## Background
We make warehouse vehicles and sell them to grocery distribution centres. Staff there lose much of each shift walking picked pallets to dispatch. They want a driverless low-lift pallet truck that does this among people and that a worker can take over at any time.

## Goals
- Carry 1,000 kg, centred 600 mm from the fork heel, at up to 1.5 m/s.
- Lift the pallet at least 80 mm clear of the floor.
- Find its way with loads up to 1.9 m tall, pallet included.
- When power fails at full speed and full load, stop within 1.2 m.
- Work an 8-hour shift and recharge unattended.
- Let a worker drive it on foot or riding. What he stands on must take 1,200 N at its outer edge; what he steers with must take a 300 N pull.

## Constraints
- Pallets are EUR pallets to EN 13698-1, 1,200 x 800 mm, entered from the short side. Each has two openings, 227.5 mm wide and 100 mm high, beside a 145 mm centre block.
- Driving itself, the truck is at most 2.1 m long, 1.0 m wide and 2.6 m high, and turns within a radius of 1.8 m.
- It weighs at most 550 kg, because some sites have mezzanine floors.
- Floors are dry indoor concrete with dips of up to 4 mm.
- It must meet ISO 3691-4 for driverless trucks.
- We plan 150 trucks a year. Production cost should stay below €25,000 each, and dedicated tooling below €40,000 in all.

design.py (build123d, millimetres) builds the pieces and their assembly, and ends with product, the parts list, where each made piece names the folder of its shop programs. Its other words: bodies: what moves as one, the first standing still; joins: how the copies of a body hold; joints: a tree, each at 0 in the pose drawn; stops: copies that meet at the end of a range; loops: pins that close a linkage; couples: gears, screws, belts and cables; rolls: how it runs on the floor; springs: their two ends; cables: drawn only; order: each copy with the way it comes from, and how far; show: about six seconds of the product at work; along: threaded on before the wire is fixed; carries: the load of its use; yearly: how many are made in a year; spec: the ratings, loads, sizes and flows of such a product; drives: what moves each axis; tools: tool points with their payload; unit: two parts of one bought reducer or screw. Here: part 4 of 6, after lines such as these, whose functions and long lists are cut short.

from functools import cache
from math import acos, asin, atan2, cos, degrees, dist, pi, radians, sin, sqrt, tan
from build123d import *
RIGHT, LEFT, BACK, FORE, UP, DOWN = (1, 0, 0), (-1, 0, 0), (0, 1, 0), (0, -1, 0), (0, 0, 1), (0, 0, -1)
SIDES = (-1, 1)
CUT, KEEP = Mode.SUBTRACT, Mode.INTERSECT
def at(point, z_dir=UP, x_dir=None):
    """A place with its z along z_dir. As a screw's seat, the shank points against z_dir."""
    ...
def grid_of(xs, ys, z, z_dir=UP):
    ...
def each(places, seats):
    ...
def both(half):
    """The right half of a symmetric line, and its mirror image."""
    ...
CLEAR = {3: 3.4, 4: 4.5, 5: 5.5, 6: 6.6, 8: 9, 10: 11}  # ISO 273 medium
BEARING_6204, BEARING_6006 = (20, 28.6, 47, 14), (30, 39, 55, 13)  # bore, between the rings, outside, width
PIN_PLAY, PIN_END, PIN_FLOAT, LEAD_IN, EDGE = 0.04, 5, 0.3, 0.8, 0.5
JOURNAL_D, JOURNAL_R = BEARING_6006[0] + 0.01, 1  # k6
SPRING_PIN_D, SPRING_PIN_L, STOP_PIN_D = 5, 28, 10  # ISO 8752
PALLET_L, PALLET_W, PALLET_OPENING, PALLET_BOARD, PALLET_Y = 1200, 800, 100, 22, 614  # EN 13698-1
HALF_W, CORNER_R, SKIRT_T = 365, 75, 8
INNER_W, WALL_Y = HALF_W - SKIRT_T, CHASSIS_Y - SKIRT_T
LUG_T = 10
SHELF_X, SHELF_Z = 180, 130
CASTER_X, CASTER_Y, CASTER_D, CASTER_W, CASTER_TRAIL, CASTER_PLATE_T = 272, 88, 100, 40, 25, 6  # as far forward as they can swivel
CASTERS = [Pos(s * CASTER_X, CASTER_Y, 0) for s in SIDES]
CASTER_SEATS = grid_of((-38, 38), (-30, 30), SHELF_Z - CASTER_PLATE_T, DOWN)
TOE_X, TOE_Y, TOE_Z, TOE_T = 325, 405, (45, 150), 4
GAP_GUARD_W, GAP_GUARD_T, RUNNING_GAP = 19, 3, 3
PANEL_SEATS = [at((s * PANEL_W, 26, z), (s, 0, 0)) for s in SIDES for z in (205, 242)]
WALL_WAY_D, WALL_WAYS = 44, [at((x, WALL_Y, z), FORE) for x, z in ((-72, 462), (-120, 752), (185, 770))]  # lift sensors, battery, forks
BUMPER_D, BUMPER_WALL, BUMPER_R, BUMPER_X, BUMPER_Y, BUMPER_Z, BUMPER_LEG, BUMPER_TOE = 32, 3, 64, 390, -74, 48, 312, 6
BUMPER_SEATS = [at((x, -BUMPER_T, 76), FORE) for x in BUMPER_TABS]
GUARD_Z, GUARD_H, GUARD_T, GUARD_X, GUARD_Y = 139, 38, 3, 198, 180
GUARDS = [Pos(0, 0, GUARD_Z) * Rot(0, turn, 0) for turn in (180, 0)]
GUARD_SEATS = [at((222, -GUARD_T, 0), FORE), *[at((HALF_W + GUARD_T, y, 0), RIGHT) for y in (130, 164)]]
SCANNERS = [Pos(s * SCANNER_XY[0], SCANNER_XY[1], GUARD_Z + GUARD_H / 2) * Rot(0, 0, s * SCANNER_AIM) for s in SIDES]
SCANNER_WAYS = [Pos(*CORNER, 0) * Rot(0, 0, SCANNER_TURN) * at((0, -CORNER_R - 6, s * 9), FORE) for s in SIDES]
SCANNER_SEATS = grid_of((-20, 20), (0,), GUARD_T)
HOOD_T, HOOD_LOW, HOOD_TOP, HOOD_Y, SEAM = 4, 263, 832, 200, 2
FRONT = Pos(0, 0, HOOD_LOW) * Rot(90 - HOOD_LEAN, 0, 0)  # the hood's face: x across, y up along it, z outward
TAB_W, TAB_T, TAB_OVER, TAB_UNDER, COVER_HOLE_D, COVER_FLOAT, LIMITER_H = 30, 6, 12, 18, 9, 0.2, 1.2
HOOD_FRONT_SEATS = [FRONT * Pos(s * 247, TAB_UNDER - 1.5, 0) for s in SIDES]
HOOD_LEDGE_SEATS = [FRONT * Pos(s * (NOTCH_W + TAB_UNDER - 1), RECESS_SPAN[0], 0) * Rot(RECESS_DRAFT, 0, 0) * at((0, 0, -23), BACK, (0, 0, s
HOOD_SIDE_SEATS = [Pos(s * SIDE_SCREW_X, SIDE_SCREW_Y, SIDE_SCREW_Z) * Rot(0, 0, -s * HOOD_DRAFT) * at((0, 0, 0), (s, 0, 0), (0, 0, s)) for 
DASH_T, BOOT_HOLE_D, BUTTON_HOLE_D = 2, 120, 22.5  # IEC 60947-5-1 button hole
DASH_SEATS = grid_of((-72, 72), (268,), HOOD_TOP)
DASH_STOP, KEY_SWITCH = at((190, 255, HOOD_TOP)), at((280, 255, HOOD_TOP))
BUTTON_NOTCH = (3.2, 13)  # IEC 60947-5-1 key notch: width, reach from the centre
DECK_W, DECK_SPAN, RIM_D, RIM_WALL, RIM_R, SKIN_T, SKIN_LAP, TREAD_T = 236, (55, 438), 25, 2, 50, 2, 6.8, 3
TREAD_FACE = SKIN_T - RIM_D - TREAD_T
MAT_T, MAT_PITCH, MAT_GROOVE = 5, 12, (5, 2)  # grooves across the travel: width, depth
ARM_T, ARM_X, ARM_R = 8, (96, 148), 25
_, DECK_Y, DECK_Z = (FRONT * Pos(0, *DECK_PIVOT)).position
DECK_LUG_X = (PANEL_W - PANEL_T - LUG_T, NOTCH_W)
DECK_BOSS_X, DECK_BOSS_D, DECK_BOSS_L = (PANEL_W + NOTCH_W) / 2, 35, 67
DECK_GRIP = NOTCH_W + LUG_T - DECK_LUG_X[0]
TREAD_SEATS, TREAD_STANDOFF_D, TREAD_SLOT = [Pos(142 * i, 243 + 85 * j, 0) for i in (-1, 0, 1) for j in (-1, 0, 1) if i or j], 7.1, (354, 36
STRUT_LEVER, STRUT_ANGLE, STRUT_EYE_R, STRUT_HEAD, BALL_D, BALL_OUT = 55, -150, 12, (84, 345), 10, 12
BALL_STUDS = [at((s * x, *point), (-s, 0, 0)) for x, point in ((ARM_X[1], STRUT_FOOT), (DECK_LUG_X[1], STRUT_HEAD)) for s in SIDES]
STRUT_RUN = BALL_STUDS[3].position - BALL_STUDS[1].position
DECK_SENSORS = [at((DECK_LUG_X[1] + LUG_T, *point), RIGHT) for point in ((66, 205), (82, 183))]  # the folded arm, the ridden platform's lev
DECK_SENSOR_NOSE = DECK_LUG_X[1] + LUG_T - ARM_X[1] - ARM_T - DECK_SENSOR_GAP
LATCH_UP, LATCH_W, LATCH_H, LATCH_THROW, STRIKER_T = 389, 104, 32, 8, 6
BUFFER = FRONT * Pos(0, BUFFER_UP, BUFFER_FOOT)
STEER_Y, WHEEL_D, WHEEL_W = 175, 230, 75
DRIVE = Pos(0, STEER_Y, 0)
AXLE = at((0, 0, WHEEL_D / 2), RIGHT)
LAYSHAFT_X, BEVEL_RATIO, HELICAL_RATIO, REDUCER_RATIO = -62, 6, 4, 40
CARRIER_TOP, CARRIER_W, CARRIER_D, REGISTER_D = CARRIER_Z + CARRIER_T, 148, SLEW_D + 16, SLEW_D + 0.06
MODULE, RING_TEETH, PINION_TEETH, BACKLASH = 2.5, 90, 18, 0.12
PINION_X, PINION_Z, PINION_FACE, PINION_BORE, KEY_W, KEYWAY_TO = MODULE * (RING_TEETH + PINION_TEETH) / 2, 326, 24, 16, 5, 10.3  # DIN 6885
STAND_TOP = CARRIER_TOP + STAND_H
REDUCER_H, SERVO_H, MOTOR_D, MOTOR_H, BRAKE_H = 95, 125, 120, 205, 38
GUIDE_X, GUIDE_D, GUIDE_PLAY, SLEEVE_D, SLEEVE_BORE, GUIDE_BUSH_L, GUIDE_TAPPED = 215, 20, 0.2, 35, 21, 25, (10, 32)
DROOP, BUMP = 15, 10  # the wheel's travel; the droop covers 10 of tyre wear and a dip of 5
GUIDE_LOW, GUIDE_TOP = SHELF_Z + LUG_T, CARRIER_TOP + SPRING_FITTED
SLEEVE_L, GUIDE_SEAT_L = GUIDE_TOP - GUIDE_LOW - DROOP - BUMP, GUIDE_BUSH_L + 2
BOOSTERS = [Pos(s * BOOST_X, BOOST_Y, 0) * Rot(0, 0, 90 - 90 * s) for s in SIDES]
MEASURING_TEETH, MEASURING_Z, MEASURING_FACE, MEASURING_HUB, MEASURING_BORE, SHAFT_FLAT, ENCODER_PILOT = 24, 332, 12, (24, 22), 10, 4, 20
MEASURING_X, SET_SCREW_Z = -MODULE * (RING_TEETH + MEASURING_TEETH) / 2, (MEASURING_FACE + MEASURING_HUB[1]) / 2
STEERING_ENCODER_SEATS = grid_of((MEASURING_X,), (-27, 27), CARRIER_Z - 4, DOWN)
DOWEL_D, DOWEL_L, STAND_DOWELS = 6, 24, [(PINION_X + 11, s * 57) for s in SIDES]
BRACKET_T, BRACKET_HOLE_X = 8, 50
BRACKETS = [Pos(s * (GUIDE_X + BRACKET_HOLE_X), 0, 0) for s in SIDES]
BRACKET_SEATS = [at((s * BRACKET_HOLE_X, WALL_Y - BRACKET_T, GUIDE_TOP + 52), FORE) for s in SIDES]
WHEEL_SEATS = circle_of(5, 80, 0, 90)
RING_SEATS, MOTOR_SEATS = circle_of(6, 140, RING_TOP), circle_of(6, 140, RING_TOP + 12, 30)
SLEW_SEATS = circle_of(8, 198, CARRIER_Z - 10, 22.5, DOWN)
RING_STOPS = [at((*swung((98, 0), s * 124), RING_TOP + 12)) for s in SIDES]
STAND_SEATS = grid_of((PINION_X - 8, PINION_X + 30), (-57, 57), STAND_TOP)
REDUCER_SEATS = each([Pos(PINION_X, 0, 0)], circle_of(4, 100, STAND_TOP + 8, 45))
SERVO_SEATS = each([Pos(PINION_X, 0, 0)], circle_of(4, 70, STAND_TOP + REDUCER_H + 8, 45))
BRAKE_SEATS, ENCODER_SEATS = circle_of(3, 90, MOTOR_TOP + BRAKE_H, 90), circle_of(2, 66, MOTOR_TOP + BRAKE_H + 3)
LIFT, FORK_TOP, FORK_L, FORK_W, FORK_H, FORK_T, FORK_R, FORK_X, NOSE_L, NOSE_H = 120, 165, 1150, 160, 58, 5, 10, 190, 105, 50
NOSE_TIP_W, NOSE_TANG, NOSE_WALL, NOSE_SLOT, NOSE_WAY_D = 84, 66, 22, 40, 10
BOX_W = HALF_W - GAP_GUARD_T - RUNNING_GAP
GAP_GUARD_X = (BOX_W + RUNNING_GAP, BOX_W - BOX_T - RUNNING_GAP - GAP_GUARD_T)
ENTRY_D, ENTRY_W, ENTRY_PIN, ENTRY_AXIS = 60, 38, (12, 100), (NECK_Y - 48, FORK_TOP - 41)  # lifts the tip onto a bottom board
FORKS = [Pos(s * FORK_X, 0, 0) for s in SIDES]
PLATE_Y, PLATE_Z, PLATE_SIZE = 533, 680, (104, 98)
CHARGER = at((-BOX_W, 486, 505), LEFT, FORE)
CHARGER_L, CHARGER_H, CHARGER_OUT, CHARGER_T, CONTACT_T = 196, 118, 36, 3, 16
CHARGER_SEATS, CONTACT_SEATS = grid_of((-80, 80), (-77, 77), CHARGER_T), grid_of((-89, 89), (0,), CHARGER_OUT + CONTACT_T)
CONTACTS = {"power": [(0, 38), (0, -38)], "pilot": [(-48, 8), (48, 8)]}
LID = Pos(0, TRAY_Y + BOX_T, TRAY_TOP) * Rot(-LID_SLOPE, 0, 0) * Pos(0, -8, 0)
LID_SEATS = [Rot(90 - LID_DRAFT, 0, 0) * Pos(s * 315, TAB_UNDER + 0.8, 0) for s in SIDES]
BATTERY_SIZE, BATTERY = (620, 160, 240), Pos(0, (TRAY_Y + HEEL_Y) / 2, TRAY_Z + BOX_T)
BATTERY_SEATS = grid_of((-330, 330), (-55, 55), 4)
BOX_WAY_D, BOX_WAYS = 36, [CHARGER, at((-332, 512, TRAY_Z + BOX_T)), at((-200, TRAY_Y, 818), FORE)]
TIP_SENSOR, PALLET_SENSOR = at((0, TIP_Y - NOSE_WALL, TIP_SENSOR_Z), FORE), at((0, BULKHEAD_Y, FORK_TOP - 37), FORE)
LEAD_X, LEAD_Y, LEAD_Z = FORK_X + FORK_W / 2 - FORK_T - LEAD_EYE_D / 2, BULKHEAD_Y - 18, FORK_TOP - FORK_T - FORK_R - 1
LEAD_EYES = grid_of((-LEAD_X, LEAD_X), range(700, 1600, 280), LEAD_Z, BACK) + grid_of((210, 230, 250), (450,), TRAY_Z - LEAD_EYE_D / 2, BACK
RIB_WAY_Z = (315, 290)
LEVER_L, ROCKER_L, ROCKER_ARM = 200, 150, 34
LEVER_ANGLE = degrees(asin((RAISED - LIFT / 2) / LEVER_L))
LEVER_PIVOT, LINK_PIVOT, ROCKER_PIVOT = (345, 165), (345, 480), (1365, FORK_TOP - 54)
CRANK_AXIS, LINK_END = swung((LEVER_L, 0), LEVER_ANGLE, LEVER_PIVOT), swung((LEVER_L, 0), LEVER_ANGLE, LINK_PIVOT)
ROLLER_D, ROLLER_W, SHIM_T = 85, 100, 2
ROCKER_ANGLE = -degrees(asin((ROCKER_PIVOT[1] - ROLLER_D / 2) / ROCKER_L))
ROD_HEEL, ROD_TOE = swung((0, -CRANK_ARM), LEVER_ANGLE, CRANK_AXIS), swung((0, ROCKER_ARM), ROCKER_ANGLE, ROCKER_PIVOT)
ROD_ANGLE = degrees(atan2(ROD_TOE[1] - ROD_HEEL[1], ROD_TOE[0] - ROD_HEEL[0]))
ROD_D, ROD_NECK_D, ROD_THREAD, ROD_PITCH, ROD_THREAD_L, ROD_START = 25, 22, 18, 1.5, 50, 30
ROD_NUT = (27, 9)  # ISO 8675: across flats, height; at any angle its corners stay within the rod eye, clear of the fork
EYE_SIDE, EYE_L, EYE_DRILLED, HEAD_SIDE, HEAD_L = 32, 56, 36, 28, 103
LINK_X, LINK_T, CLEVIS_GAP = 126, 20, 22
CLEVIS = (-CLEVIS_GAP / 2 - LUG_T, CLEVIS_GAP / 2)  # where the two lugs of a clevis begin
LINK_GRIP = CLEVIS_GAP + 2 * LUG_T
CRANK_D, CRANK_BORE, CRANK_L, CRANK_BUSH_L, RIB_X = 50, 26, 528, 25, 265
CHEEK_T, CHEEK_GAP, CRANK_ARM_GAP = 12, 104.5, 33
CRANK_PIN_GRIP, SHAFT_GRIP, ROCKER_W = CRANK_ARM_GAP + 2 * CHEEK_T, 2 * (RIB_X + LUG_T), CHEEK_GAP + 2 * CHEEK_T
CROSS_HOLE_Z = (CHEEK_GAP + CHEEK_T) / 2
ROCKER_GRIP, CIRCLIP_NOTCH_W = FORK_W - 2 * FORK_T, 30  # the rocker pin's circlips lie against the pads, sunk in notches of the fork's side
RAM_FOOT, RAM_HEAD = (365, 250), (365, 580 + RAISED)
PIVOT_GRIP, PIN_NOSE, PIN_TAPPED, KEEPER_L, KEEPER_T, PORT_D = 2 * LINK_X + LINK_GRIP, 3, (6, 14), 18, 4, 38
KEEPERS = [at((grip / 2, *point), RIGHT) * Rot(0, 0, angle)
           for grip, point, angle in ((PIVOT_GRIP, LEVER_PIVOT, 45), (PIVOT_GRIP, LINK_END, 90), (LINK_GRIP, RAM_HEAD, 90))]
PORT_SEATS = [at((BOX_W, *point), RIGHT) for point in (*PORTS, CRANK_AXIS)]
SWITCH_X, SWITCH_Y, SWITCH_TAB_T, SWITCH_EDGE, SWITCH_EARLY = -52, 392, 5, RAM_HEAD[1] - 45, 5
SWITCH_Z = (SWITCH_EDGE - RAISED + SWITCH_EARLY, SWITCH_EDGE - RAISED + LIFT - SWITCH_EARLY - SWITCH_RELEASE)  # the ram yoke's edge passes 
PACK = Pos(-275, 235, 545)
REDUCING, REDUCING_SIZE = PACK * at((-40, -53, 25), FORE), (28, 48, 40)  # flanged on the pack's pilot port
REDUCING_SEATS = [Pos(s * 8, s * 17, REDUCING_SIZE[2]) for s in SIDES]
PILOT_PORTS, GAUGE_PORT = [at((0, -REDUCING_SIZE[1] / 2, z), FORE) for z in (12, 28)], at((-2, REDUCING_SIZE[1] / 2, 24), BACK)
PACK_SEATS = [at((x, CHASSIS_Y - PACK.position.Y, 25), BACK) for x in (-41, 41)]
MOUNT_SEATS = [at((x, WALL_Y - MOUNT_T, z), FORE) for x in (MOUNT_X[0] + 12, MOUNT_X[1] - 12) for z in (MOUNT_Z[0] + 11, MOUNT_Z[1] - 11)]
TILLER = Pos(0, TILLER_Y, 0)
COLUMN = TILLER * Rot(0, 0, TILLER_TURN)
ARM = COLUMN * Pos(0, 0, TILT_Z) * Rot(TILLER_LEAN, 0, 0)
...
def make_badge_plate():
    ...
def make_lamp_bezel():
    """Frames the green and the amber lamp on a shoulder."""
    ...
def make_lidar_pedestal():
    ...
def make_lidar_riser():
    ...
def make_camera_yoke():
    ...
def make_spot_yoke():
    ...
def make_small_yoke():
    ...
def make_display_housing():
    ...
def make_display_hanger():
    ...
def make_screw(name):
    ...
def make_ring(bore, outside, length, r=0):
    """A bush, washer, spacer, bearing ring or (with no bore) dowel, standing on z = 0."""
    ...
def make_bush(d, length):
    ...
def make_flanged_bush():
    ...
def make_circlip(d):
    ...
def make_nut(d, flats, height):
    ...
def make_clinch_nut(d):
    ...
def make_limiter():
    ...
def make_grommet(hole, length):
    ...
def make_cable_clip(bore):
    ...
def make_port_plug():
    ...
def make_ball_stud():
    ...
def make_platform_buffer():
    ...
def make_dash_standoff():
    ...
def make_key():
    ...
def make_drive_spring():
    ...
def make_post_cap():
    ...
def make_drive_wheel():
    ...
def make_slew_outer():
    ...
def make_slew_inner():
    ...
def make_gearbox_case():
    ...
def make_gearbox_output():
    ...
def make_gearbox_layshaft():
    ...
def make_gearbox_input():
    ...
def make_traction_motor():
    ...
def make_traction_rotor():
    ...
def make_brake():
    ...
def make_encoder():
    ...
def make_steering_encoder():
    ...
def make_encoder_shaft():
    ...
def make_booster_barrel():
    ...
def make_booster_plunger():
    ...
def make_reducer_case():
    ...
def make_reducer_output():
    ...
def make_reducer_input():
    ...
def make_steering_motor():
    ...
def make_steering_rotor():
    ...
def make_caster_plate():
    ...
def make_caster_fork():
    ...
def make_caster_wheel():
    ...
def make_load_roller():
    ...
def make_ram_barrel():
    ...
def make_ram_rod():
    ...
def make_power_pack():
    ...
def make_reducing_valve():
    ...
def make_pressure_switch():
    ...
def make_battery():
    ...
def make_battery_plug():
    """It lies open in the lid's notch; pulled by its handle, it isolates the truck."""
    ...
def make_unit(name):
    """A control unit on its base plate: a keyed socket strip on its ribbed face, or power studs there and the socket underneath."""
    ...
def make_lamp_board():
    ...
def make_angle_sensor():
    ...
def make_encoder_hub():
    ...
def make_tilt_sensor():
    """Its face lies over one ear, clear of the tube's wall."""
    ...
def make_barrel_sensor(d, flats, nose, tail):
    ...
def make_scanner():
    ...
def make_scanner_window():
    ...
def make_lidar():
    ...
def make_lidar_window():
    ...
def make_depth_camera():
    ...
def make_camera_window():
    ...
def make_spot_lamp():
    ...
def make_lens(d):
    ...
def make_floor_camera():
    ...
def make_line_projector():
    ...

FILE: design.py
def make_signal_lamp():
    with BuildPart() as p:
        length, width, height = LAMP_SIZE
        block(length, width, (0, height), 12)
        fillet(p.edges().group_by(Axis.Z)[-1], 9)
        for s in SIDES:  # the lens has a boss over each cluster of LEDs
            turned([(0, 0), (32, 0), (28, 4, 3), (0, 4)], Pos(s * 22, 0, height))
        drill(LAMP_SEATS, 4, 12)
    return p.part


def make_light_strip():
    with BuildPart() as p:
        slots([Location()], STRIP_L, STRIP_W, (0, FASCIA_DEEP + 1), Mode.ADD)
        drill(STRIP_SEATS, 4, 12)
    return p.part


def make_sounder():
    with BuildPart() as p:
        slots([Rot(0, 0, 90)], 104, 20, (0, 8), Mode.ADD)
        turned([(0, 0), (82, 0), (82, 14), (50, 34), (0, 34)])
        turned([(0, 0), (74, 0), (24, 10), (0, 10)], mode=CUT)
        drill(SOUNDER_SEATS, 4, 12)
    return p.part


def make_antenna():
    with BuildPart() as p:
        turned([(0, -14), (12, -14), (12, 0), (22, 0), (22, 18), (16, 26), (13, 158, 5), (0, 158)])
    return p.part


def make_push_button():
    with BuildPart() as p:
        turned([(0, -24), (16, -24), (16, 0), (22, 0), (20, 3), (14, 3), (14, 5, 1), (0, 5)])
    return p.part


def make_stop_button():
    with BuildPart() as p:
        turned([(0, -24), (22, -24), (22, 0), (30, 0), (30, 10), (24, 12), (24, 20), (42, 24), (42, 36, 7), (0, 36)])
        block(BUTTON_NOTCH[0] - 0.4, (0, BUTTON_NOTCH[1] - 0.4), (-1.5, 0))
    return p.part


def make_key_switch():
    with BuildPart() as p:
        turned([(0, -36), (22, -36), (22, 0), (30, 0), (28, 8), (0, 8)])
        block(BUTTON_NOTCH[0] - 0.4, (0, BUTTON_NOTCH[1] - 0.4), (-1.5, 0))
        plate(both([(5, 8), (13, 18, 5), (13, 34, 8)]), 4, across(2))  # the key
        pierce([(0, 28)], 5, Plane.XZ)
    return p.part


def make_touch_panel():
    with BuildPart() as p:
        block(180, (-56 - SCREEN_DROP, 56 - SCREEN_DROP), (0, DISPLAY_DEEP + 3), 4)
        block(152, (-43 - SCREEN_DROP, 43 - SCREEN_DROP), (DISPLAY_DEEP, 60), mode=CUT)
        drill(TOUCH_SEATS, 4, 12)
    return p.part


def make_screen():
    with BuildPart() as p:
        block(152, (-43 - SCREEN_DROP, 43 - SCREEN_DROP), (DISPLAY_DEEP, DISPLAY_DEEP + 2))
    return p.part


def make_contact_block():
    with BuildPart() as p:
        block(CHARGER_L + 4, CHARGER_H + 6, (CHARGER_OUT, CHARGER_OUT + CONTACT_T), 6)
        drill(CONTACT_SEATS, CLEAR[5], CONTACT_T)
    return p.part


def make_contact(length, width):
    with BuildPart() as p:
        block(length, width, (0, 2), 2)
    return p.part


def make_latch_body():
    with BuildPart() as p:
        block(LATCH_W + 8, LATCH_H + 6, (SKIN_T - RIM_D, -SKIN_T), 3)
        block(LATCH_W - 0.4, LATCH_H - 0.4, (-SKIN_T, 1), 2)
        block(LATCH_W - 6, LATCH_H - 6, (-20.5, 2), 1, CUT)
        block(14, (-LATCH_H, 0), (-20.5, -13.5), mode=CUT)
    return p.part


def make_latch_slide():
    with BuildPart() as p:
        low = 3 - LATCH_H / 2
        block(LATCH_W - 9, (low, -low - LATCH_THROW), (-20.5, -13.5))
        block(LATCH_W - 9, (-low - LATCH_THROW - 3, -low - LATCH_THROW), (-14, -1))
        plate([(low, -20.5), (low, -13.5), (-35, -13.5), (-35, -15), (-29, -20.5)], 14, side(-7))
    return p.part


def make_tiller_head():
    with BuildPart() as p:
        rows = [(GRIP_LOW, 37, 31), (175, 39, 31), (240, 46, 36), (300, 43, 36), (358, 42, 32)]  # z, half width, half depth
        loft([outline(oblong((-w, w), (-d, d), 12), level(z)) for z, w, d in rows], ruled=True)
        with BuildPart() as wings:
            plate(both([(30, 150), (112, 172, 10), (110, 234, 10), (58, 258, 40), (30, 300)]), 46, across(23))
            fillet(wings.edges().filter_by(Plane.XZ), 8)
        for s in SIDES:
            with BuildLine() as loop:
                FilletPolyline(*[(s * x, 0, z) for x, z in ((30, THROTTLE_Z), (100, THROTTLE_Z), (196, 305), (168, 198), (80, 180))], radius=48)
            with BuildSketch(Plane(loop.line @ 0, z_dir=loop.line % 0)):
                Circle(14)
            sweep()
        block(TUBE_W + GRIP_PLAY, (-TUBE_DEEP / 2 - GRIP_PLAY, TUBE_DEEP / 2), (GRIP_LOW, TUBE_SPAN[1]), TUBE_R - 1, CUT)
        chamfer(p.faces().sort_by(Axis.Z)[0].inner_wires()[0].edges(), GRIP_LEAD_IN)
        block(30, 36, (100, 200), 5, CUT)
        block(80, (-50, -28), (306, 332), mode=CUT)
        drill(GRIP_SEATS, CLEAR[5], 10)
    return p.part


def make_throttle_wing():
    with BuildPart() as p:
        turned([(28.4, 44), (56, 44, 4), (48, 70, 4), (28.4, 70)], pivot(0, (0, 0)))
        plate([(48, 18), (92, 16, 5), (94, 36, 7), (56, 38, 7)], 24, across(12))
    return p.part


def make_horn_key():
    with BuildPart() as p:
        block(80, (-40, -28), (306, 332), 4)
    return p.part


def make_belly_button():
    with BuildPart() as p:
        block(84, (-38, 32), (358, 400), 14)
        fillet(p.edges().group_by(Axis.Z)[-1], 13)
    return p.part


def make_gas_spring():
    with BuildPart() as p:
        length = dist(GAS_FOOT, GAS_HEAD)
        turned([(0, 5), (6, 5), (6, length - 72), (15, length - 72, 2), (15, length - 5, 2), (0, length - 5)])
        rounds(14, (0.5 - EAR_X, EAR_X - 0.5), [pivot(0, (0, z)) for z in (0, length)])
        pierce([(0, 0), (0, length)], 8.1, Plane.YZ)
    return p.part


def make_platform_gas_spring():
    with BuildPart() as p:
        length = STRUT_RUN.length
        turned([(0, 6), (6, 6), (6, length - 135), (15, length - 135, 2), (15, length - 18, 2), (6, length - 18), (6, length - 6), (0, length - 6)])
        for z in (0, length):
            turned([(0, -8), (16, -8, 4), (16, 4), (BALL_D + 0.1, 4), (BALL_D + 0.1, -BALL_D / 2 - 0.05, BALL_D / 2 - 1), (0, -BALL_D / 2 - 0.05)], pivot(0, (0, z)))
    return p.part


def make_tiller_boot():
    with BuildPart() as p:
        cuff, neck = HOUSING_FLANGE_D - 3, COLUMN_D + 1
        turned([(cuff, -8), (cuff + 11, -8), (cuff + 11, 13), (124, 14), (124, 20), (106, 28), (112, 35), (94, 43), (100, 50), (92, 58), (neck, 60),
            (neck, 56), (86, 53), (86, 42), (98, 27), (cuff, 14)])
    return p.part

def make_pallet():
    with BuildPart() as p:
        board, half = PALLET_BOARD, PALLET_W / 2
        for xs in ((-half, 100 - half), (-72.5, 72.5), (half - 100, half)):
            block(xs, (0, PALLET_L), (-PALLET_OPENING, board - PALLET_OPENING))
            for y in (0, (PALLET_L - 145) / 2, PALLET_L - 145):
                block(xs, (y, y + 145), (board - PALLET_OPENING, 0))
                block(PALLET_W, (y, y + 145), (0, board))
        for x, width in ((-327.5, 145), (-164, 100), (0, 145), (164, 100), (327.5, 145)):
            block((x - width / 2, x + width / 2), (0, PALLET_L), (board, 2 * board))
    return p.part


# ================================================================ where the copies sit
def lying(xs, point=(0, 0), angle=0):
    return [pivot(x, point, angle) for x in xs]


def ends(places, z):
    """At both ends of each place's axis, z from its middle, facing outward."""
    return each(places, [Rot(180, 0, 0) * Pos(0, 0, z), Pos(0, 0, z)])


def flipped(z):
    """Left and right copy of a piece that is symmetric about its own level."""
    return [Pos(0, 0, z) * Rot(0, turn, 0) for turn in (180, 0)]


LINK_XS, FORK_XS = [s * LINK_X for s in SIDES], [s * FORK_X for s in SIDES]
LINK_PINS = [*lying(LINK_XS, LINK_PIVOT), pivot(0, RAM_FOOT)]
LINK_EYES = [place for point in (LEVER_PIVOT, LINK_PIVOT, LINK_END) for place in lying(LINK_XS, point)]
ROCKERS, ROD_EYES, ROD_HEADS = lying(FORK_XS, ROCKER_PIVOT, ROCKER_ANGLE), lying(FORK_XS, ROD_HEEL, ROD_ANGLE), lying(FORK_XS, ROD_TOE, ROD_ANGLE)
ROD_PINS, ROLLERS = each(ROCKERS, [Pos(0, ROCKER_ARM, 0)]), each(ROCKERS, [Pos(ROCKER_L, 0, 0)])
SPRING_PINS = each(ROLLERS + ROD_PINS, [at((0, -SPRING_PIN_L / 2, CROSS_HOLE_Z), BACK)])
CRANK = pivot(0, CRANK_AXIS)
ENTRY_ROLLERS, TIP_SENSORS = lying(FORK_XS, ENTRY_AXIS), each(FORKS, [TIP_SENSOR])
DECK_BOSSES, DECK_PINS = [lying([s * x for s in SIDES], (DECK_Y, DECK_Z)) for x in (DECK_BOSS_X, DECK_LUG_X[0] + DECK_GRIP / 2)]
GUIDES = [Pos(s * GUIDE_X, STEER_Y, (GUIDE_LOW + GUIDE_TOP) / 2) for s in SIDES]
SLEEVES = each(GUIDES, [Pos(0, 0, (DROOP - BUMP) / 2)])
MEASURING = DRIVE * Pos(MEASURING_X, 0, MEASURING_Z) * Rot(0, 0, 180 / MEASURING_TEETH)
BALLS = [(stud * Pos(0, 0, BALL_OUT)).position for stud in BALL_STUDS]
STRUTS = [Pos(ball) * Rot(-degrees(atan2(STRUT_RUN.Y, STRUT_RUN.Z)), s * degrees(asin(STRUT_RUN.X / STRUT_RUN.length)), 90 - 90 * s)
          for s, ball in zip(SIDES, BALLS)]
PINION, SERVO = DRIVE * Pos(PINION_X, 0, PINION_Z) * Rot(0, 0, 180 / PINION_TEETH), DRIVE * Pos(PINION_X, 0, STAND_TOP + REDUCER_H)
GAS_SLANT = Rot(-degrees(atan2(GAS_HEAD[0] - GAS_FOOT[0], GAS_HEAD[1] - GAS_FOOT[1])), 0, 0)
TILT_PIN, GAS_PIN, THROTTLE = ARM * pivot(0, (0, 0)), ARM * pivot(0, GAS_HEAD), ARM * Pos(0, 0, THROTTLE_Z)
TILLER_BEARINGS = [TILLER * Pos(0, 0, z) for z in (HOUSING_LOW, HOUSING_TOP - BEARING_6006[3])]
ROLLER_BEARINGS = ends(ROLLERS, ROLLER_W / 2 - BEARING_6204[3])
LATCH = FRONT * Pos(0, LATCH_UP, 0)
CAMERA, SPOT = hung(CAMERA_YOKE, "camera", CAMERA_TILT), hung(SPOT_YOKE, "spot", SPOT_TILT)
FLOOR_CAMERA, PROJECTORS = hung(SMALL_YOKES[0], "small", FLOOR_CAMERA_TILT), [hung(place, "small", PROJECTOR_TILT) for place in SMALL_YOKES[1:]]
LIMITERS = HOOD_FRONT_SEATS + HOOD_SIDE_SEATS + each([LID], LID_SEATS) + HOOD_LEDGE_SEATS
GROMMETS = {  # hole, length, seats
    "Wall grommet": (WALL_WAY_D, 10, WALL_WAYS),
    "Box grommet": (BOX_WAY_D, 7, BOX_WAYS),
    "Gusset grommet": (GUSSET_WAY_D, 10, [at((s * (TILLER_GUSSET_X + TILLER_BRACKET_T), *GUSSET_WAY), (s, 0, 0)) for s in SIDES]),
    "Post grommet": (POST_WAY_D, 32, [*[at((s * INNER_W, POST_Y, z), (-s, 0, 0)) for s in SIDES for z in POST_WAY_Z],
        at((0, LIDAR_Y, PEDESTAL_TOP - BEAM_T), DOWN)]),
    "Lead grommet": (LEAD_HOLE_D, 12, [*[guard * way * at((0, 0, -6 - SKIRT_T - 0.5), DOWN) for guard, way in zip(GUARDS, SCANNER_WAYS)],
        *[at((*way, HEAD_LOW), DOWN) for way in BEAM_WAYS], DISPLAY * HANGER_WAY,
        *[at((s * (LINK_X + CLEVIS[0]), LEAD_Y, RIB_WAY_Z[k]), (-s, 0, 0)) for s, k in ((-1, 0), (1, 0), (1, 1))]]),
}
BAY_UNITS, HEAD_UNITS = list(UNITS)[:8], list(UNITS)[8:]

# Screws with thread lock go in with the medium-strength kind.
SCREWS = {  # standard, seats, body
    "Caster screw": ("ISO4762 M8x16", each(CASTERS, CASTER_SEATS), "chassis"),
    "Guide rod screw": ("ISO4762 M10x25", grid_of((-GUIDE_X, GUIDE_X), (STEER_Y,), SHELF_Z, DOWN), "chassis"),
    # With the carrier on its lower stop, these are 12 in their thread before they begin to draw the springs down.
    "Draw bolt": ("ISO4017 M10x35", grid_of((-GUIDE_X, GUIDE_X), (STEER_Y,), GUIDE_TOP + BRACKET_T), "chassis"),
    "Booster screw": ("ISO4762 M8x16", each(each([DRIVE], BOOSTERS), [Pos(0, 0, GUIDE_TOP + BRACKET_T)]), "chassis"),
    "Rail keeper screw with thread lock": ("ISO4762 M6x12", each(KEEPERS[:1], grid_of((0, KEEPER_L), (0,), KEEPER_T)), "chassis"),
    "Frame keeper screw with thread lock": ("ISO4762 M6x12", each(KEEPERS[1:], grid_of((0, KEEPER_L), (0,), KEEPER_T)), "fork frame"),
    "Flange screw with nylon patch": ("ISO7380 M4x10", each([DRIVE], STEERING_ENCODER_SEATS), "carrier"),
    "Set screw with thread lock": ("ISO4026 M4x8", [MEASURING * at((-SHAFT_FLAT - 8, 0, SET_SCREW_Z), LEFT)], "encoder gear"),
    "Arm screw with nylon patch": ("ISO7380 M4x10", each([ARM], TILT_SENSOR_SEATS), "tiller"),
    "Post plate screw": ("ISO7380 M4x8", each(POST_BUTTONS, BUTTON_SEATS) + each([POST_STOP], STOP_SEATS), "chassis"),
    "Spring bracket screw": ("ISO4017 M8x16", each(BRACKETS, BRACKET_SEATS), "chassis"),
    "Bumper bolt with thread lock": ("ISO4017 M8x16", BUMPER_SEATS, "chassis"),
    "Guard bolt with thread lock": ("ISO4017 M8x12", each(GUARDS, GUARD_SEATS), "chassis"),
    "Corner screw": ("ISO7380 M4x8", each(SCANNERS, SCANNER_SEATS), "chassis"),
    "Panel screw": ("ISO7380 M5x10", PANEL_SEATS, "chassis"),
    "Hood screw": ("ISO7380 M6x12", each(LIMITERS[:4] + HOOD_LEDGE_SEATS, [Pos(0, 0, LIMITER_H)]), "chassis"),
    "Tread screw with thread lock": ("ISO7380 M4x10", each([FRONT], TREAD_SEATS), "platform"),
    "Dash screw": ("ISO7380 M6x10", DASH_SEATS, "chassis"),
    "Hub screw": ("ISO4762 M10x25", each([DRIVE * AXLE], WHEEL_SEATS), "drive wheel"),
    "Ring screw": ("ISO4762 M8x80", each([DRIVE], RING_SEATS), "steered unit"),
    "Lug screw": ("ISO4762 M8x25", each([DRIVE], MOTOR_SEATS), "steered unit"),
    "Race screw": ("ISO4762 M8x25", each([DRIVE], SLEW_SEATS), "carrier"),
    "Stand screw": ("ISO4762 M8x55", each([DRIVE], STAND_SEATS), "carrier"),
    "Reducer screw": ("ISO4762 M6x16", each([DRIVE], REDUCER_SEATS), "carrier"),
    "Servo screw": ("ISO4762 M5x16", each([DRIVE], SERVO_SEATS), "carrier"),
    "Brake screw": ("ISO4762 M5x45", each([DRIVE], BRAKE_SEATS), "steered unit"),
    "Encoder screw with nylon patch": ("ISO7380 M4x8", each([DRIVE], ENCODER_SEATS), "steered unit"),
    "Pinion screw with thread lock": ("ISO7380 M5x10", [PINION * at((0, 0, -2), DOWN)], "pinion"),
    "Tray screw with thread lock": ("ISO4017 M6x12", each([BATTERY], BATTERY_SEATS), "fork frame"),
    "Side bracket screw with thread lock": ("ISO7380 M5x10", each([CHARGER], CHARGER_SEATS), "fork frame"),
    "Block screw": ("ISO7380 M5x25", each([CHARGER], CONTACT_SEATS), "fork frame"),
    "Lid screw": ("ISO7380 M6x12", each(LIMITERS[4:6], [Pos(0, 0, LIMITER_H)]), "fork frame"),
    "Pack screw": ("ISO4762 M10x25", each([PACK], PACK_SEATS), "chassis"),
    "Plate screw": ("ISO4762 M6x16", MOUNT_SEATS, "chassis"),
    "Valve screw": ("ISO4762 M4x50", each([REDUCING], REDUCING_SEATS), "chassis"),
    "Harness screw with nylon patch": ("ISO7380 M6x10", CLIP_SEATS[:-1] + LOOM_BRACKET_SEATS + DUCT_SEATS, "chassis"),
    "Loop screw with nylon patch": ("ISO7380 M6x10", CLIP_SEATS[-1:], "steered unit"),
    "Bay unit screw with nylon patch": ("ISO7380 M4x8", [seat for name in BAY_UNITS for seat in each(UNITS[name][:1], unit_seats(name))], "chassis"),
    "Head unit screw with nylon patch": ("ISO7380 M4x8", [seat for name in HEAD_UNITS for seat in each(UNITS[name][:1], unit_seats(name))], "chassis"),
    "Housing screw": ("ISO4762 M6x16", each([TILLER], HOUSING_SEATS), "chassis"),
    "Sensor screw": ("ISO4762 M4x20", each([TILLER], ANGLE_SENSOR_SEATS), "chassis"),
    "Tiller bracket screw": ("ISO4762 M8x16", TILLER_BRACKET_SEATS, "chassis"),
    "Grip screw": ("ISO7380 M5x12", each([ARM], GRIP_SEATS), "tiller"),
    "Post screw": ("ISO4762 M8x60", each(POST_SEATS, [Pos(0, 0, POST_WASHER[2])]), "chassis"),
    "Beam screw with thread lock": ("ISO4017 M8x12", BEAM_SEATS, "chassis"),
    "Shell screw": ("ISO7380 M6x10", SHELL_SEATS, "chassis"),
    "Fascia screw": ("ISO7380 M4x30", each([FASCIA], FASCIA_SEATS), "chassis"),
    "Strip screw": ("ISO7380 M4x10", each([FASCIA], each(STRIPS, STRIP_SEATS)), "chassis"),
    "Shoulder fixing screw": ("ISO7380 M4x10", each(GREEN_LAMPS + AMBER_LAMPS, LAMP_SEATS), "chassis"),
    "Sounder screw": ("ISO7380 M4x10", each([SOUNDER], SOUNDER_SEATS), "chassis"),
    "Back screw": ("ISO7380 M6x10", BACK_SEATS, "chassis"),
    "Pedestal screw": ("ISO7380 M5x8", PEDESTAL_SEATS, "chassis"),
    "Riser screw": ("ISO4762 M6x80", each([LIDAR], LIDAR_SEATS), "chassis"),
    "Visor screw": ("ISO7380 M5x10", each([CAMERA_YOKE], yoke_seats("camera")) + each([CAMERA], pivot_seats("camera")), "chassis"),
    "Yoke screw": ("ISO7380 M5x10", each([SPOT_YOKE], yoke_seats("spot")) + each(SMALL_YOKES, yoke_seats("small")), "chassis"),
    "Aiming screw": ("ISO7380 M5x10", each([SPOT], pivot_seats("spot")) + each([FLOOR_CAMERA, *PROJECTORS], pivot_seats("small")), "chassis"),
    "Bezel screw": ("ISO4762 M5x55", each([DISPLAY], DISPLAY_SEATS), "chassis"),
    "VESA screw": ("ISO7380 M4x8", each([DISPLAY], TOUCH_SEATS), "chassis"),
    "Hanger screw": ("ISO7380 M5x10", each([DISPLAY], HANGER_SEATS), "chassis"),
    "Board screw": ("ISO4762 M3x6", each([BOARD], BOARD_SEATS), "chassis"),
}
CLINCHED = {  # thread: the sheet, the seats of its screws, what these pass through
    4: [("Head bulkhead", SCREWS["Head unit screw with nylon patch"][1], UNIT_BASE + SHELL_T),
        ("Head bulkhead", SCREWS["Fascia screw"][1], FASCIA_DEEP + SHELL_T)],
    5: [("Head beam", SCREWS["Yoke screw"][1], YOKE_T + BEAM_T), ("Lidar pedestal", PEDESTAL_SEATS, SHELL_T + BEAM_T),
        ("Lidar pedestal", SCREWS["Visor screw"][1][:2], YOKE_T + BEAM_T),
        ("Display hanger", SCREWS["Hanger screw"][1], 2 * BEAM_T), ("Contact bracket", SCREWS["Block screw"][1], CONTACT_T + CHARGER_T)],
    6: [("Head beam", SHELL_SEATS, SHELL_T + BEAM_T), ("Head beam", BACK_SEATS[2:], BACK_T + BEAM_T)],
}
CLINCH_NUTS = {d: [(sheet, seat * at((0, 0, -grip), DOWN)) for sheet, seats, grip in rows for seat in seats] for d, rows in CLINCHED.items()}


def copies(places, piece):
    return [place * piece for place in places]


def screws(name):
    return copies(SCREWS[name][1], make_screw(SCREWS[name][0]))


def clinch_nuts(d):
    return copies([place for _, place in CLINCH_NUTS[d]], make_clinch_nut(d))


def grommets(name):
    return copies(GROMMETS[name][2], make_grommet(*GROMMETS[name][:2]))


def unit(name):
    return UNITS[name][0] * make_unit(name)


def circlips(places, d, grip):
    return copies(ends(places, grip / 2 + PIN_FLOAT), make_circlip(d))


if __name__ == "__main__":
    assembly = Compound(children=[
        make_skirt(),  # Skirt-1
        make_chassis_wall(),  # Chassis wall-1
        *copies(flipped(SHELF_Z + LUG_T / 2), make_caster_shelf()),  # Caster shelf
        *copies(lying([x + dx for x in LINK_XS for dx in CLEVIS]), make_pivot_rail()),  # Pivot rail
        *copies(lying(CLEVIS), make_ram_lug()),  # Ram lug
        *copies(lying((-DECK_LUG_X[0] - LUG_T, DECK_LUG_X[0])), make_inner_platform_lug()),  # Inner platform lug
        *copies(lying((-DECK_LUG_X[1] - LUG_T, DECK_LUG_X[1])), make_outer_platform_lug()),  # Outer platform lug
        *copies(flipped(sum(TOE_Z) / 2), make_toe_guard()),  # Toe guard
        *copies(lying([x for near in GAP_GUARD_X for x in (-near - GAP_GUARD_T, near)]), make_gap_guard()),  # Gap guard
        *copies(lying((POST_W / 2 - POST_X, HALF_W)), make_post_pad()),  # Post pad
        *copies(each(HOOD_FRONT_SEATS, [Pos(0, 0, -HOOD_T)]) + BACK_TABS + each(LIMITERS[4:], [Pos(0, 0, -HOOD_T)]), make_cover_tab()),  # Cover tab
        *copies(each(HOOD_SIDE_SEATS, [Pos(0, 0, -HOOD_T)]) + [BUFFER], make_side_tab()),  # Side tab
        *copies([pivot(SWITCH_X, (SWITCH_Y, z)) for z in SWITCH_Z], make_switch_tab()),  # Switch tab
        *copies([at((SWITCH_X, SWITCH_Y, z), LEFT) for z in SWITCH_Z], make_barrel_sensor(12, 17, 28, 20)),  # Lift sensor
        make_centre_panel(),  # Centre panel-1
        Pos(0, 0, BUMPER_Z) * make_bumper_rail(),  # Bumper rail-1
        make_bumper_plate(),  # Bumper plate-1
        *copies(GUARDS, make_guard_band()),  # Guard band
        *copies(flipped(GUARD_Z + (GUARD_H + GUARD_T) / 2), make_guard_roof()),  # Guard roof
        *copies(flipped(GUARD_Z - (GUARD_H + GUARD_T) / 2), make_guard_floor()),  # Guard floor
        *copies(SCANNERS, make_scanner()),  # Safety scanner
        *copies(SCANNERS, make_scanner_window()),  # Scanner window
        *copies(CASTERS, make_caster_plate()),  # Caster plate
        *copies(CASTERS, make_caster_fork()),  # Caster fork
        *copies(each(CASTERS, [pivot(0, (CASTER_TRAIL, CASTER_D / 2))]), make_caster_wheel()),  # Caster wheel
        make_hood(),  # Hood-1
        *copies(LIMITERS, make_limiter()),  # Cover sleeve
        make_dash(),  # Dash-1
        *copies(each(DASH_SEATS, [Pos(0, 0, -DASH_T - STANDOFF_H)]), make_dash_standoff()),  # Dash standoff
        *copies([DASH_STOP, POST_STOP], make_stop_button()),  # Emergency stop button
        KEY_SWITCH * make_key_switch(),  # Key switch-1
        *copies(each([DASH_STOP, KEY_SWITCH, POST_STOP], [at((0, 0, -DASH_T), DOWN)]), make_nut(22, 27, 5)),  # Panel nut

        FRONT * Pos(0, 0, -RIM_D / 2) * make_platform_rim(),  # Platform rim-1
        FRONT * pivot(0, (DECK_SPAN[0] + RIM_D / 2, -RIM_D / 2)) * make_platform_bar(),  # Platform bar-1
        FRONT * Pos(0, 0, -SKIN_T) * make_platform_skin(),  # Platform skin-1
        FRONT * Pos(0, 0, TREAD_FACE) * make_platform_tread(),  # Platform tread-1
        FRONT * Pos(0, 0, TREAD_FACE - MAT_T) * make_platform_mat(),  # Platform mat-1
        *copies(each(each([FRONT], TREAD_SEATS), [Pos(0, 0, TREAD_FACE)]), make_ring(4, TREAD_STANDOFF_D, -TREAD_FACE - SKIN_T)),  # Tread standoff
        *copies(each([FRONT], lying([-ARM_X[0] - ARM_T, ARM_X[0]])), make_platform_arm()),  # Platform arm
        *copies(each([FRONT], lying([-ARM_X[1] - ARM_T, ARM_X[1]])), make_outer_platform_arm()),  # Outer platform arm
        *copies(BALL_STUDS, make_ball_stud()),  # Ball stud
        *copies(STRUTS, make_platform_gas_spring()),  # Platform gas spring
        *copies(DECK_SENSORS, make_barrel_sensor(12, 17, DECK_SENSOR_NOSE, 24)),  # Platform sensor
        *copies(DECK_BOSSES, make_platform_boss()),  # Platform boss
        *copies(ends(DECK_BOSSES, DECK_BOSS_L / 2 - LINK_T), make_bush(20, LINK_T)),  # Platform bush
        *copies(DECK_PINS, make_platform_pin()),  # Platform pin
        LATCH * make_latch_body(),  # Latch body-1
        LATCH * make_latch_slide(),  # Latch slide-1
        pivot(-STRIKER_T / 2, (0, 0)) * make_striker(),  # Striker-1
        BUFFER * make_platform_buffer(),  # Platform buffer-1

        make_battery_box(),  # Battery box-1
        make_battery_tray(),  # Battery tray-1
        LID * make_battery_lid(),  # Battery lid-1
        BATTERY * make_battery(),  # Battery-1
        BATTERY * make_battery_plug(),  # Battery plug-1
        *copies(PORT_SEATS, make_port_plug()),  # Port cap
        at((-BOX_W, PLATE_Y, PLATE_Z), LEFT) * make_data_plate(),  # Data plate-1
        CHARGER * make_contact_bracket(),  # Contact bracket-1
        CHARGER * make_contact_block(),  # Charging block-1
        *copies([CHARGER * Pos(*q, CHARGER_OUT + CONTACT_T) for q in CONTACTS["power"]], make_contact(160, 26)),  # Charging contact
        *copies([CHARGER * Pos(*q, CHARGER_OUT + CONTACT_T) for q in CONTACTS["pilot"]], make_contact(62, 14)),  # Pilot contact
        *copies(FORKS, make_fork()),  # Fork
        *copies(FORKS, make_fork_nose()),  # Fork nose
        *copies(lying([x + dx for x in FORK_XS for dx in (FORK_T - FORK_W / 2, FORK_W / 2 - FORK_T - LUG_T)], ROCKER_PIVOT), make_fork_pad()),  # Fork pad
        *copies(ends(ROCKERS, FORK_W / 2 - FORK_T - LUG_T), make_bush(20, LUG_T)),  # Fork bush
        *copies(each(ENTRY_ROLLERS, [Pos(0, 0, -ENTRY_W / 2)]), make_ring(ENTRY_PIN[0] + 0.2, ENTRY_D, ENTRY_W, 2)),  # Entry roller
        *copies(each(ENTRY_ROLLERS, [Pos(0, 0, -ENTRY_PIN[1] / 2)]), make_ring(0, *ENTRY_PIN)),  # Entry roller pin
        *copies(TIP_SENSORS, make_barrel_sensor(12, 17, NOSE_WALL - 3, 30)),  # Tip sensor
        PALLET_SENSOR * make_barrel_sensor(18, 24, 4, 40),  # Photoelectric sensor-1
        *copies(lying((-RIB_X - LUG_T, RIB_X)), make_outer_rib()),  # Outer rib
        *copies(lying((CLEVIS[1] - LINK_X, CLEVIS[0] + LINK_X)), make_inner_rib()),  # Inner rib
        *copies(lying((CLEVIS[0] - LINK_X, CLEVIS[1] + LINK_X)), make_link_lug()),  # Link lug
        *copies(lying(CLEVIS), make_ram_yoke()),  # Ram yoke
        make_ram_beam(),  # Ram beam-1
        make_heel_plate(),  # Heel plate-1
        *copies(LEAD_EYES, make_lead_eye()),  # Lead eye

        CRANK * make_crank_tube(),  # Crank tube-1
        CRANK * make_crank_shaft(),  # Crank shaft-1
        *copies(ends([CRANK], CRANK_L / 2 - CRANK_BUSH_L), make_bush(25, CRANK_BUSH_L)),  # Crank bush

        *copies(lying(LINK_XS, LEVER_PIVOT, LEVER_ANGLE), make_crank_lever()),  # Crank lever
        *copies(lying([x + s * (CRANK_ARM_GAP + CHEEK_T) / 2 for x in FORK_XS for s in SIDES], CRANK_AXIS, LEVER_ANGLE), make_crank_arm()),  # Crank arm
        *copies(lying(LINK_XS, LINK_PIVOT, LEVER_ANGLE), make_upper_link()),  # Upper link
        *copies(each(LINK_EYES, [Pos(0, 0, -LINK_T / 2)]), make_bush(20, LINK_T)),  # Link bush
        *copies(LINK_PINS, make_link_pin()),  # Link pin
        *copies(KEEPERS[:2], make_pivot_shaft()),  # Pivot shaft
        KEEPERS[2] * make_ram_pin(),  # Ram pin-1
        *copies(KEEPERS, make_pin_keeper()),  # Pin keeper
        *copies(ROD_EYES, make_crank_pin()),  # Crank pin
        *copies(ROD_EYES, make_rod_eye()),  # Rod eye
        *copies(each(ROD_EYES, [at((EYE_L, 0, 0), RIGHT, UP)]), make_nut(ROD_THREAD, *ROD_NUT)),  # Rod lock nut
        *copies(each(ROD_EYES, [at((ROD_START, 0, 0), RIGHT)]), make_push_rod()),  # Push rod
        *copies(ROD_HEADS, make_rod_head()),  # Rod head
        *copies(each(ROD_EYES, [Pos(0, 0, -CRANK_BUSH_L / 2)]) + ends(ROD_HEADS, HEAD_L / 2 - CRANK_BUSH_L), make_bush(16, CRANK_BUSH_L)),  # Rod bush
        *copies(each(ROCKERS, [Pos(0, 0, s * CROSS_HOLE_Z) for s in SIDES]), make_rocker_cheek()),  # Rocker cheek
        *copies(each(ROCKERS, [Pos(ROCKER_L / 2 - 5, 0, 0)]), make_rocker_bridge()),  # Rocker bridge
        *copies(ROCKERS, make_rocker_pin()),  # Rocker pin
        *copies(ROD_PINS, make_rod_pin()),  # Rod pin
        *copies(ROLLERS, make_roller_axle()),  # Roller axle
        *copies(SPRING_PINS, make_ring(3, SPRING_PIN_D, SPRING_PIN_L)),  # Roll pin
        *copies(ROLLERS, make_load_roller()),  # Load roller
        *copies(ROLLER_BEARINGS, make_ring(*BEARING_6204[:2], BEARING_6204[3])),  # Roller bearing inner
        *copies(ROLLER_BEARINGS, make_ring(*BEARING_6204[1:])),  # Roller bearing outer
        *copies(ends(ROLLERS, ROLLER_W / 2), make_ring(20.1, 28, SHIM_T)),  # Support washer
        Pos(0, *RAM_FOOT) * make_ram_barrel(),  # Lift cylinder-1
        Pos(0, *RAM_HEAD) * make_ram_rod(),  # Piston rod-1
        PACK * make_power_pack(),  # Power pack-1
        REDUCING * make_reducing_valve(),  # Reducing valve-1
        REDUCING * GAUGE_PORT * make_pressure_switch(),  # Pressure switch-1
        *circlips(LINK_PINS, 20, LINK_GRIP),  # Circlip 20
        *circlips(DECK_PINS, 20, DECK_GRIP),  # Circlip 20
        *circlips(ROCKERS, 20, ROCKER_GRIP),  # Circlip 20
        *circlips(ROD_EYES, 16, CRANK_PIN_GRIP),  # Circlip 16
        *circlips([CRANK], 25, SHAFT_GRIP),  # Circlip 25
        TILLER * at((0, 0, HOUSING_LOW), DOWN) * make_circlip(30),  # Circlip 30-1
        *circlips([TILT_PIN], 12, TUBE_W),  # Circlip 12
        *circlips([GAS_PIN], 8, TUBE_W),  # Circlip 8

        DRIVE * make_drive_carrier(),  # Drive carrier-1
        DRIVE * make_gear_guard(),  # Gear guard-1
        *copies(SLEEVES, make_guide_sleeve()),  # Guide sleeve
        *copies(ends(SLEEVES, SLEEVE_L / 2 - GUIDE_BUSH_L), make_bush(GUIDE_D, GUIDE_BUSH_L)),  # Guide bush
        *copies(GUIDES, make_guide_rod()),  # Guide rod
        *copies([Pos(s * GUIDE_X, STEER_Y, CARRIER_TOP) for s in SIDES], make_drive_spring()),  # Drive spring
        *copies(BRACKETS, make_spring_bracket()),  # Spring bracket
        *copies(each([DRIVE], BOOSTERS), make_booster_barrel()),  # Booster cylinder
        *copies(each([DRIVE * Pos(0, 0, CARRIER_TOP)], BOOSTERS), make_booster_plunger()),  # Booster plunger
        DRIVE * make_slew_outer(),  # Steering bearing outer-1
        DRIVE * make_slew_inner(),  # Steering bearing inner-1
        DRIVE * make_ring_gear(),  # Ring gear-1
        *copies(each(each([DRIVE], RING_STOPS), [Pos(0, 0, -30)]), make_ring(6, STOP_PIN_D, 30)),  # Steering stop pin
        DRIVE * make_gearbox_case(),  # Gearbox case-1
        DRIVE * make_gearbox_input(),  # Gearbox input-1
        DRIVE * Pos(LAYSHAFT_X, 0, 0) * make_gearbox_layshaft(),  # Gearbox layshaft-1
        DRIVE * AXLE * make_gearbox_output(),  # Gearbox output-1
        DRIVE * AXLE * make_drive_wheel(),  # Drive wheel-1
        DRIVE * make_traction_motor(),  # Traction motor-1
        DRIVE * make_traction_rotor(),  # Traction rotor-1
        DRIVE * make_brake(),  # Brake-1
        DRIVE * make_encoder(),  # Traction encoder-1
        DRIVE * make_steering_stand(),  # Steering stand-1
        *copies([DRIVE * Pos(*point, CARRIER_TOP - DOWEL_L / 2) for point in STAND_DOWELS], make_ring(0, DOWEL_D, DOWEL_L)),  # Stand dowel
        DRIVE * make_steering_encoder(),  # Steering encoder-1
        MEASURING * make_encoder_shaft(),  # Steering encoder shaft-1
        MEASURING * make_encoder_gear(),  # Encoder gear-1
        PINION * make_steering_pinion(),  # Steering pinion-1
        PINION * make_key(),  # Pinion key-1
        PINION * Pos(0, 0, -2) * make_ring(5.3, 22, 2),  # Pinion washer-1
        DRIVE * make_reducer_case(),  # Reducer case-1
        PINION * make_reducer_output(),  # Reducer output-1
        SERVO * make_reducer_input(),  # Reducer input-1
        DRIVE * make_steering_motor(),  # Steering motor-1
        SERVO * make_steering_rotor(),  # Steering rotor-1

        make_electrical_plate(),  # Electrical plate-1
        make_loom_bracket(),  # Loom bracket-1
        make_cable_duct(),  # Cable duct-1
        *copies(CLIPS[5], make_cable_clip(5)),  # Cable clip 5
        *copies(CLIPS[10], make_cable_clip(10)),  # Cable clip 10
        *copies(CLIPS[LOOM_D], make_cable_clip(LOOM_D)),  # Cable clip 20
        unit("Traction drive"),  # Traction drive-1
        unit("Steering drive"),  # Steering drive-1
        unit("Safety controller"),  # Safety controller-1
        unit("Main contactor"),  # Main contactor-1
        unit("Fuse holder"),  # Fuse holder-1
        unit("DC converter"),  # DC converter-1
        unit("IO module"),  # IO module-1
        unit("Brake buffer"),  # Brake buffer-1
        unit("Computer"),  # Computer-1
        unit("Ethernet switch"),  # Ethernet switch-1
        unit("Wireless client"),  # Wireless client-1
        BOARD * make_lamp_board(),  # Lamp board-1
        *copies(each(each([BOARD], BOARD_SEATS), [Pos(0, 0, -BOARD_T - BOARD_LIFT - SHELL_T)]), make_ring(3, 4.2, BOARD_LIFT + SHELL_T)),  # Board standoff

        make_tiller_bracket(),  # Tiller bracket-1
        *copies(lying((-TILLER_GUSSET_X - TILLER_BRACKET_T, TILLER_GUSSET_X)), make_tiller_gusset()),  # Tiller gusset
        TILLER * make_tiller_housing(),  # Tiller housing-1
        *copies(TILLER_BEARINGS, make_ring(*BEARING_6006[:2], BEARING_6006[3], JOURNAL_R + 0.1)),  # Tiller bearing inner
        *copies(TILLER_BEARINGS, make_ring(*BEARING_6006[1:])),  # Tiller bearing outer
        *copies(each([*each([TILLER], SWIVEL_STOPS), COLUMN * COLUMN_PIN], [Pos(0, 0, -SWIVEL_PIN_L)]), make_ring(6, STOP_PIN_D, SWIVEL_PIN_L)),  # Swivel stop pin
        TILLER * make_angle_sensor(),  # Tiller encoder-1
        COLUMN * make_encoder_hub(),  # Tiller encoder hub-1
        TILLER * Pos(0, 0, HOUSING_TOP) * make_tiller_boot(),  # Tiller boot-1
        COLUMN * make_tiller_column(),  # Tiller column-1
        *copies(each([ARM], lying((-EAR_X - EAR_T, EAR_X))), make_tiller_ear()),  # Tiller ear
        *copies(ends([TILT_PIN], EAR_X + EAR_T), make_flanged_bush()),  # Tilt bush
        TILT_PIN * make_tilt_pin(),  # Tilt pin-1
        GAS_PIN * make_gas_spring_pin(),  # Gas spring pin-1
        ARM * pivot(-22.5, GAS_FOOT) * make_ring(0, 8, 45),  # Ear pin-1
        ARM * Pos(0, *GAS_FOOT) * GAS_SLANT * make_gas_spring(),  # Gas spring-1
        ARM * make_tiller_arm(),  # Tiller arm-1
        ARM * make_tilt_sensor(),  # Tilt sensor-1
        ARM * make_tiller_head(),  # Tiller head-1
        *copies([THROTTLE * Rot(0, 0, turn) for turn in (180, 0)], make_throttle_wing()),  # Throttle paddle
        ARM * make_horn_key(),  # Horn key-1
        ARM * make_belly_button(),  # Belly pad-1

        make_left_post(),  # Left post-1
        make_right_post(),  # Right post-1
        *copies(flipped(HEAD_LOW - FLANGE_T / 2), make_post_flange()),  # Post flange
        *copies(lying([s * POST_X for s in SIDES], (POST_Y - POST_DEEP / 2, POST_TOP)), make_post_gusset()),  # Post gusset
        *copies([Pos(s * POST_X, POST_Y, POST_LOW) for s in SIDES], make_post_cap()),  # Post cap
        *copies(POST_SEATS, make_post_spacer()),  # Post spacer
        *copies(POST_SEATS, make_ring(*POST_WASHER)),  # Post washer
        *copies([at((s * HALF_W, *point), (s, 0, 0)) for s in SIDES for point in POST_DOWELS], make_ring(0, *POST_DOWEL)),  # Post dowel
        *copies(POST_BUTTONS, make_push_button()),  # Push button
        *copies(each(POST_BUTTONS, [at((0, 0, -BUTTON_PLATE_T), DOWN)]), make_nut(16, 19, 4)),  # Button nut
        *copies(POST_BUTTONS, make_button_plate()),  # Button plate
        POST_STOP * make_stop_plate(),  # Stop plate-1
        make_head_beam(),  # Head beam-1
        make_head_shell(),  # Head shell-1
        make_head_bulkhead(),  # Head bulkhead-1
        make_head_back(),  # Head back-1
        FASCIA * make_head_fascia(),  # Head fascia-1
        FASCIA * Pos(0, BADGE_Z, FASCIA_DEEP) * make_badge_plate(),  # Badge plate-1
        *copies(each(each([FASCIA], FASCIA_SEATS), [Pos(0, 0, -FASCIA_DEEP)]), make_ring(4.3, 8, FASCIA_DEEP - FASCIA_T)),  # Fascia spacer
        *copies(each([FASCIA], STRIPS), make_light_strip()),  # Light strip
        *copies(GREEN_LAMPS, make_signal_lamp()),  # Green lamp
        *copies(AMBER_LAMPS, make_signal_lamp()),  # Amber lamp
        *copies(LAMP_BEZELS, make_lamp_bezel()),  # Lamp bezel
        *copies(ANTENNAS, make_antenna()),  # Antenna
        *copies(each(ANTENNAS, [at((0, 0, -SHELL_T), DOWN)]), make_nut(12, 17, 4)),  # Antenna nut
        SOUNDER * make_sounder(),  # Sounder-1
        make_lidar_pedestal(),  # Lidar pedestal-1
        LIDAR * make_lidar_riser(),  # Lidar riser-1
        LIDAR * make_lidar(),  # Navigation lidar-1
        LIDAR * Pos(0, 0, 24) * make_lidar_window(),  # Lidar window-1
        CAMERA_YOKE * make_camera_yoke(),  # Camera yoke-1
        CAMERA * make_depth_camera(),  # Depth camera-1
        CAMERA * make_camera_window(),  # Camera window-1
        SPOT_YOKE * make_spot_yoke(),  # Spot yoke-1
        SPOT * make_spot_lamp(),  # Spot lamp-1
        SPOT * at((0, -30, 0), FORE) * make_lens(48),  # Spot lens-1
        *copies(SMALL_YOKES, make_small_yoke()),  # Small yoke
        FLOOR_CAMERA * make_floor_camera(),  # Floor camera-1
        *copies(PROJECTORS, make_line_projector()),  # Line projector
        *copies(each(PROJECTORS, [at((0, -38, 0), FORE)]), make_lens(44)),  # Projector lens
        DISPLAY * make_display_hanger(),  # Display hanger-1
        DISPLAY * make_display_housing(),  # Display housing-1
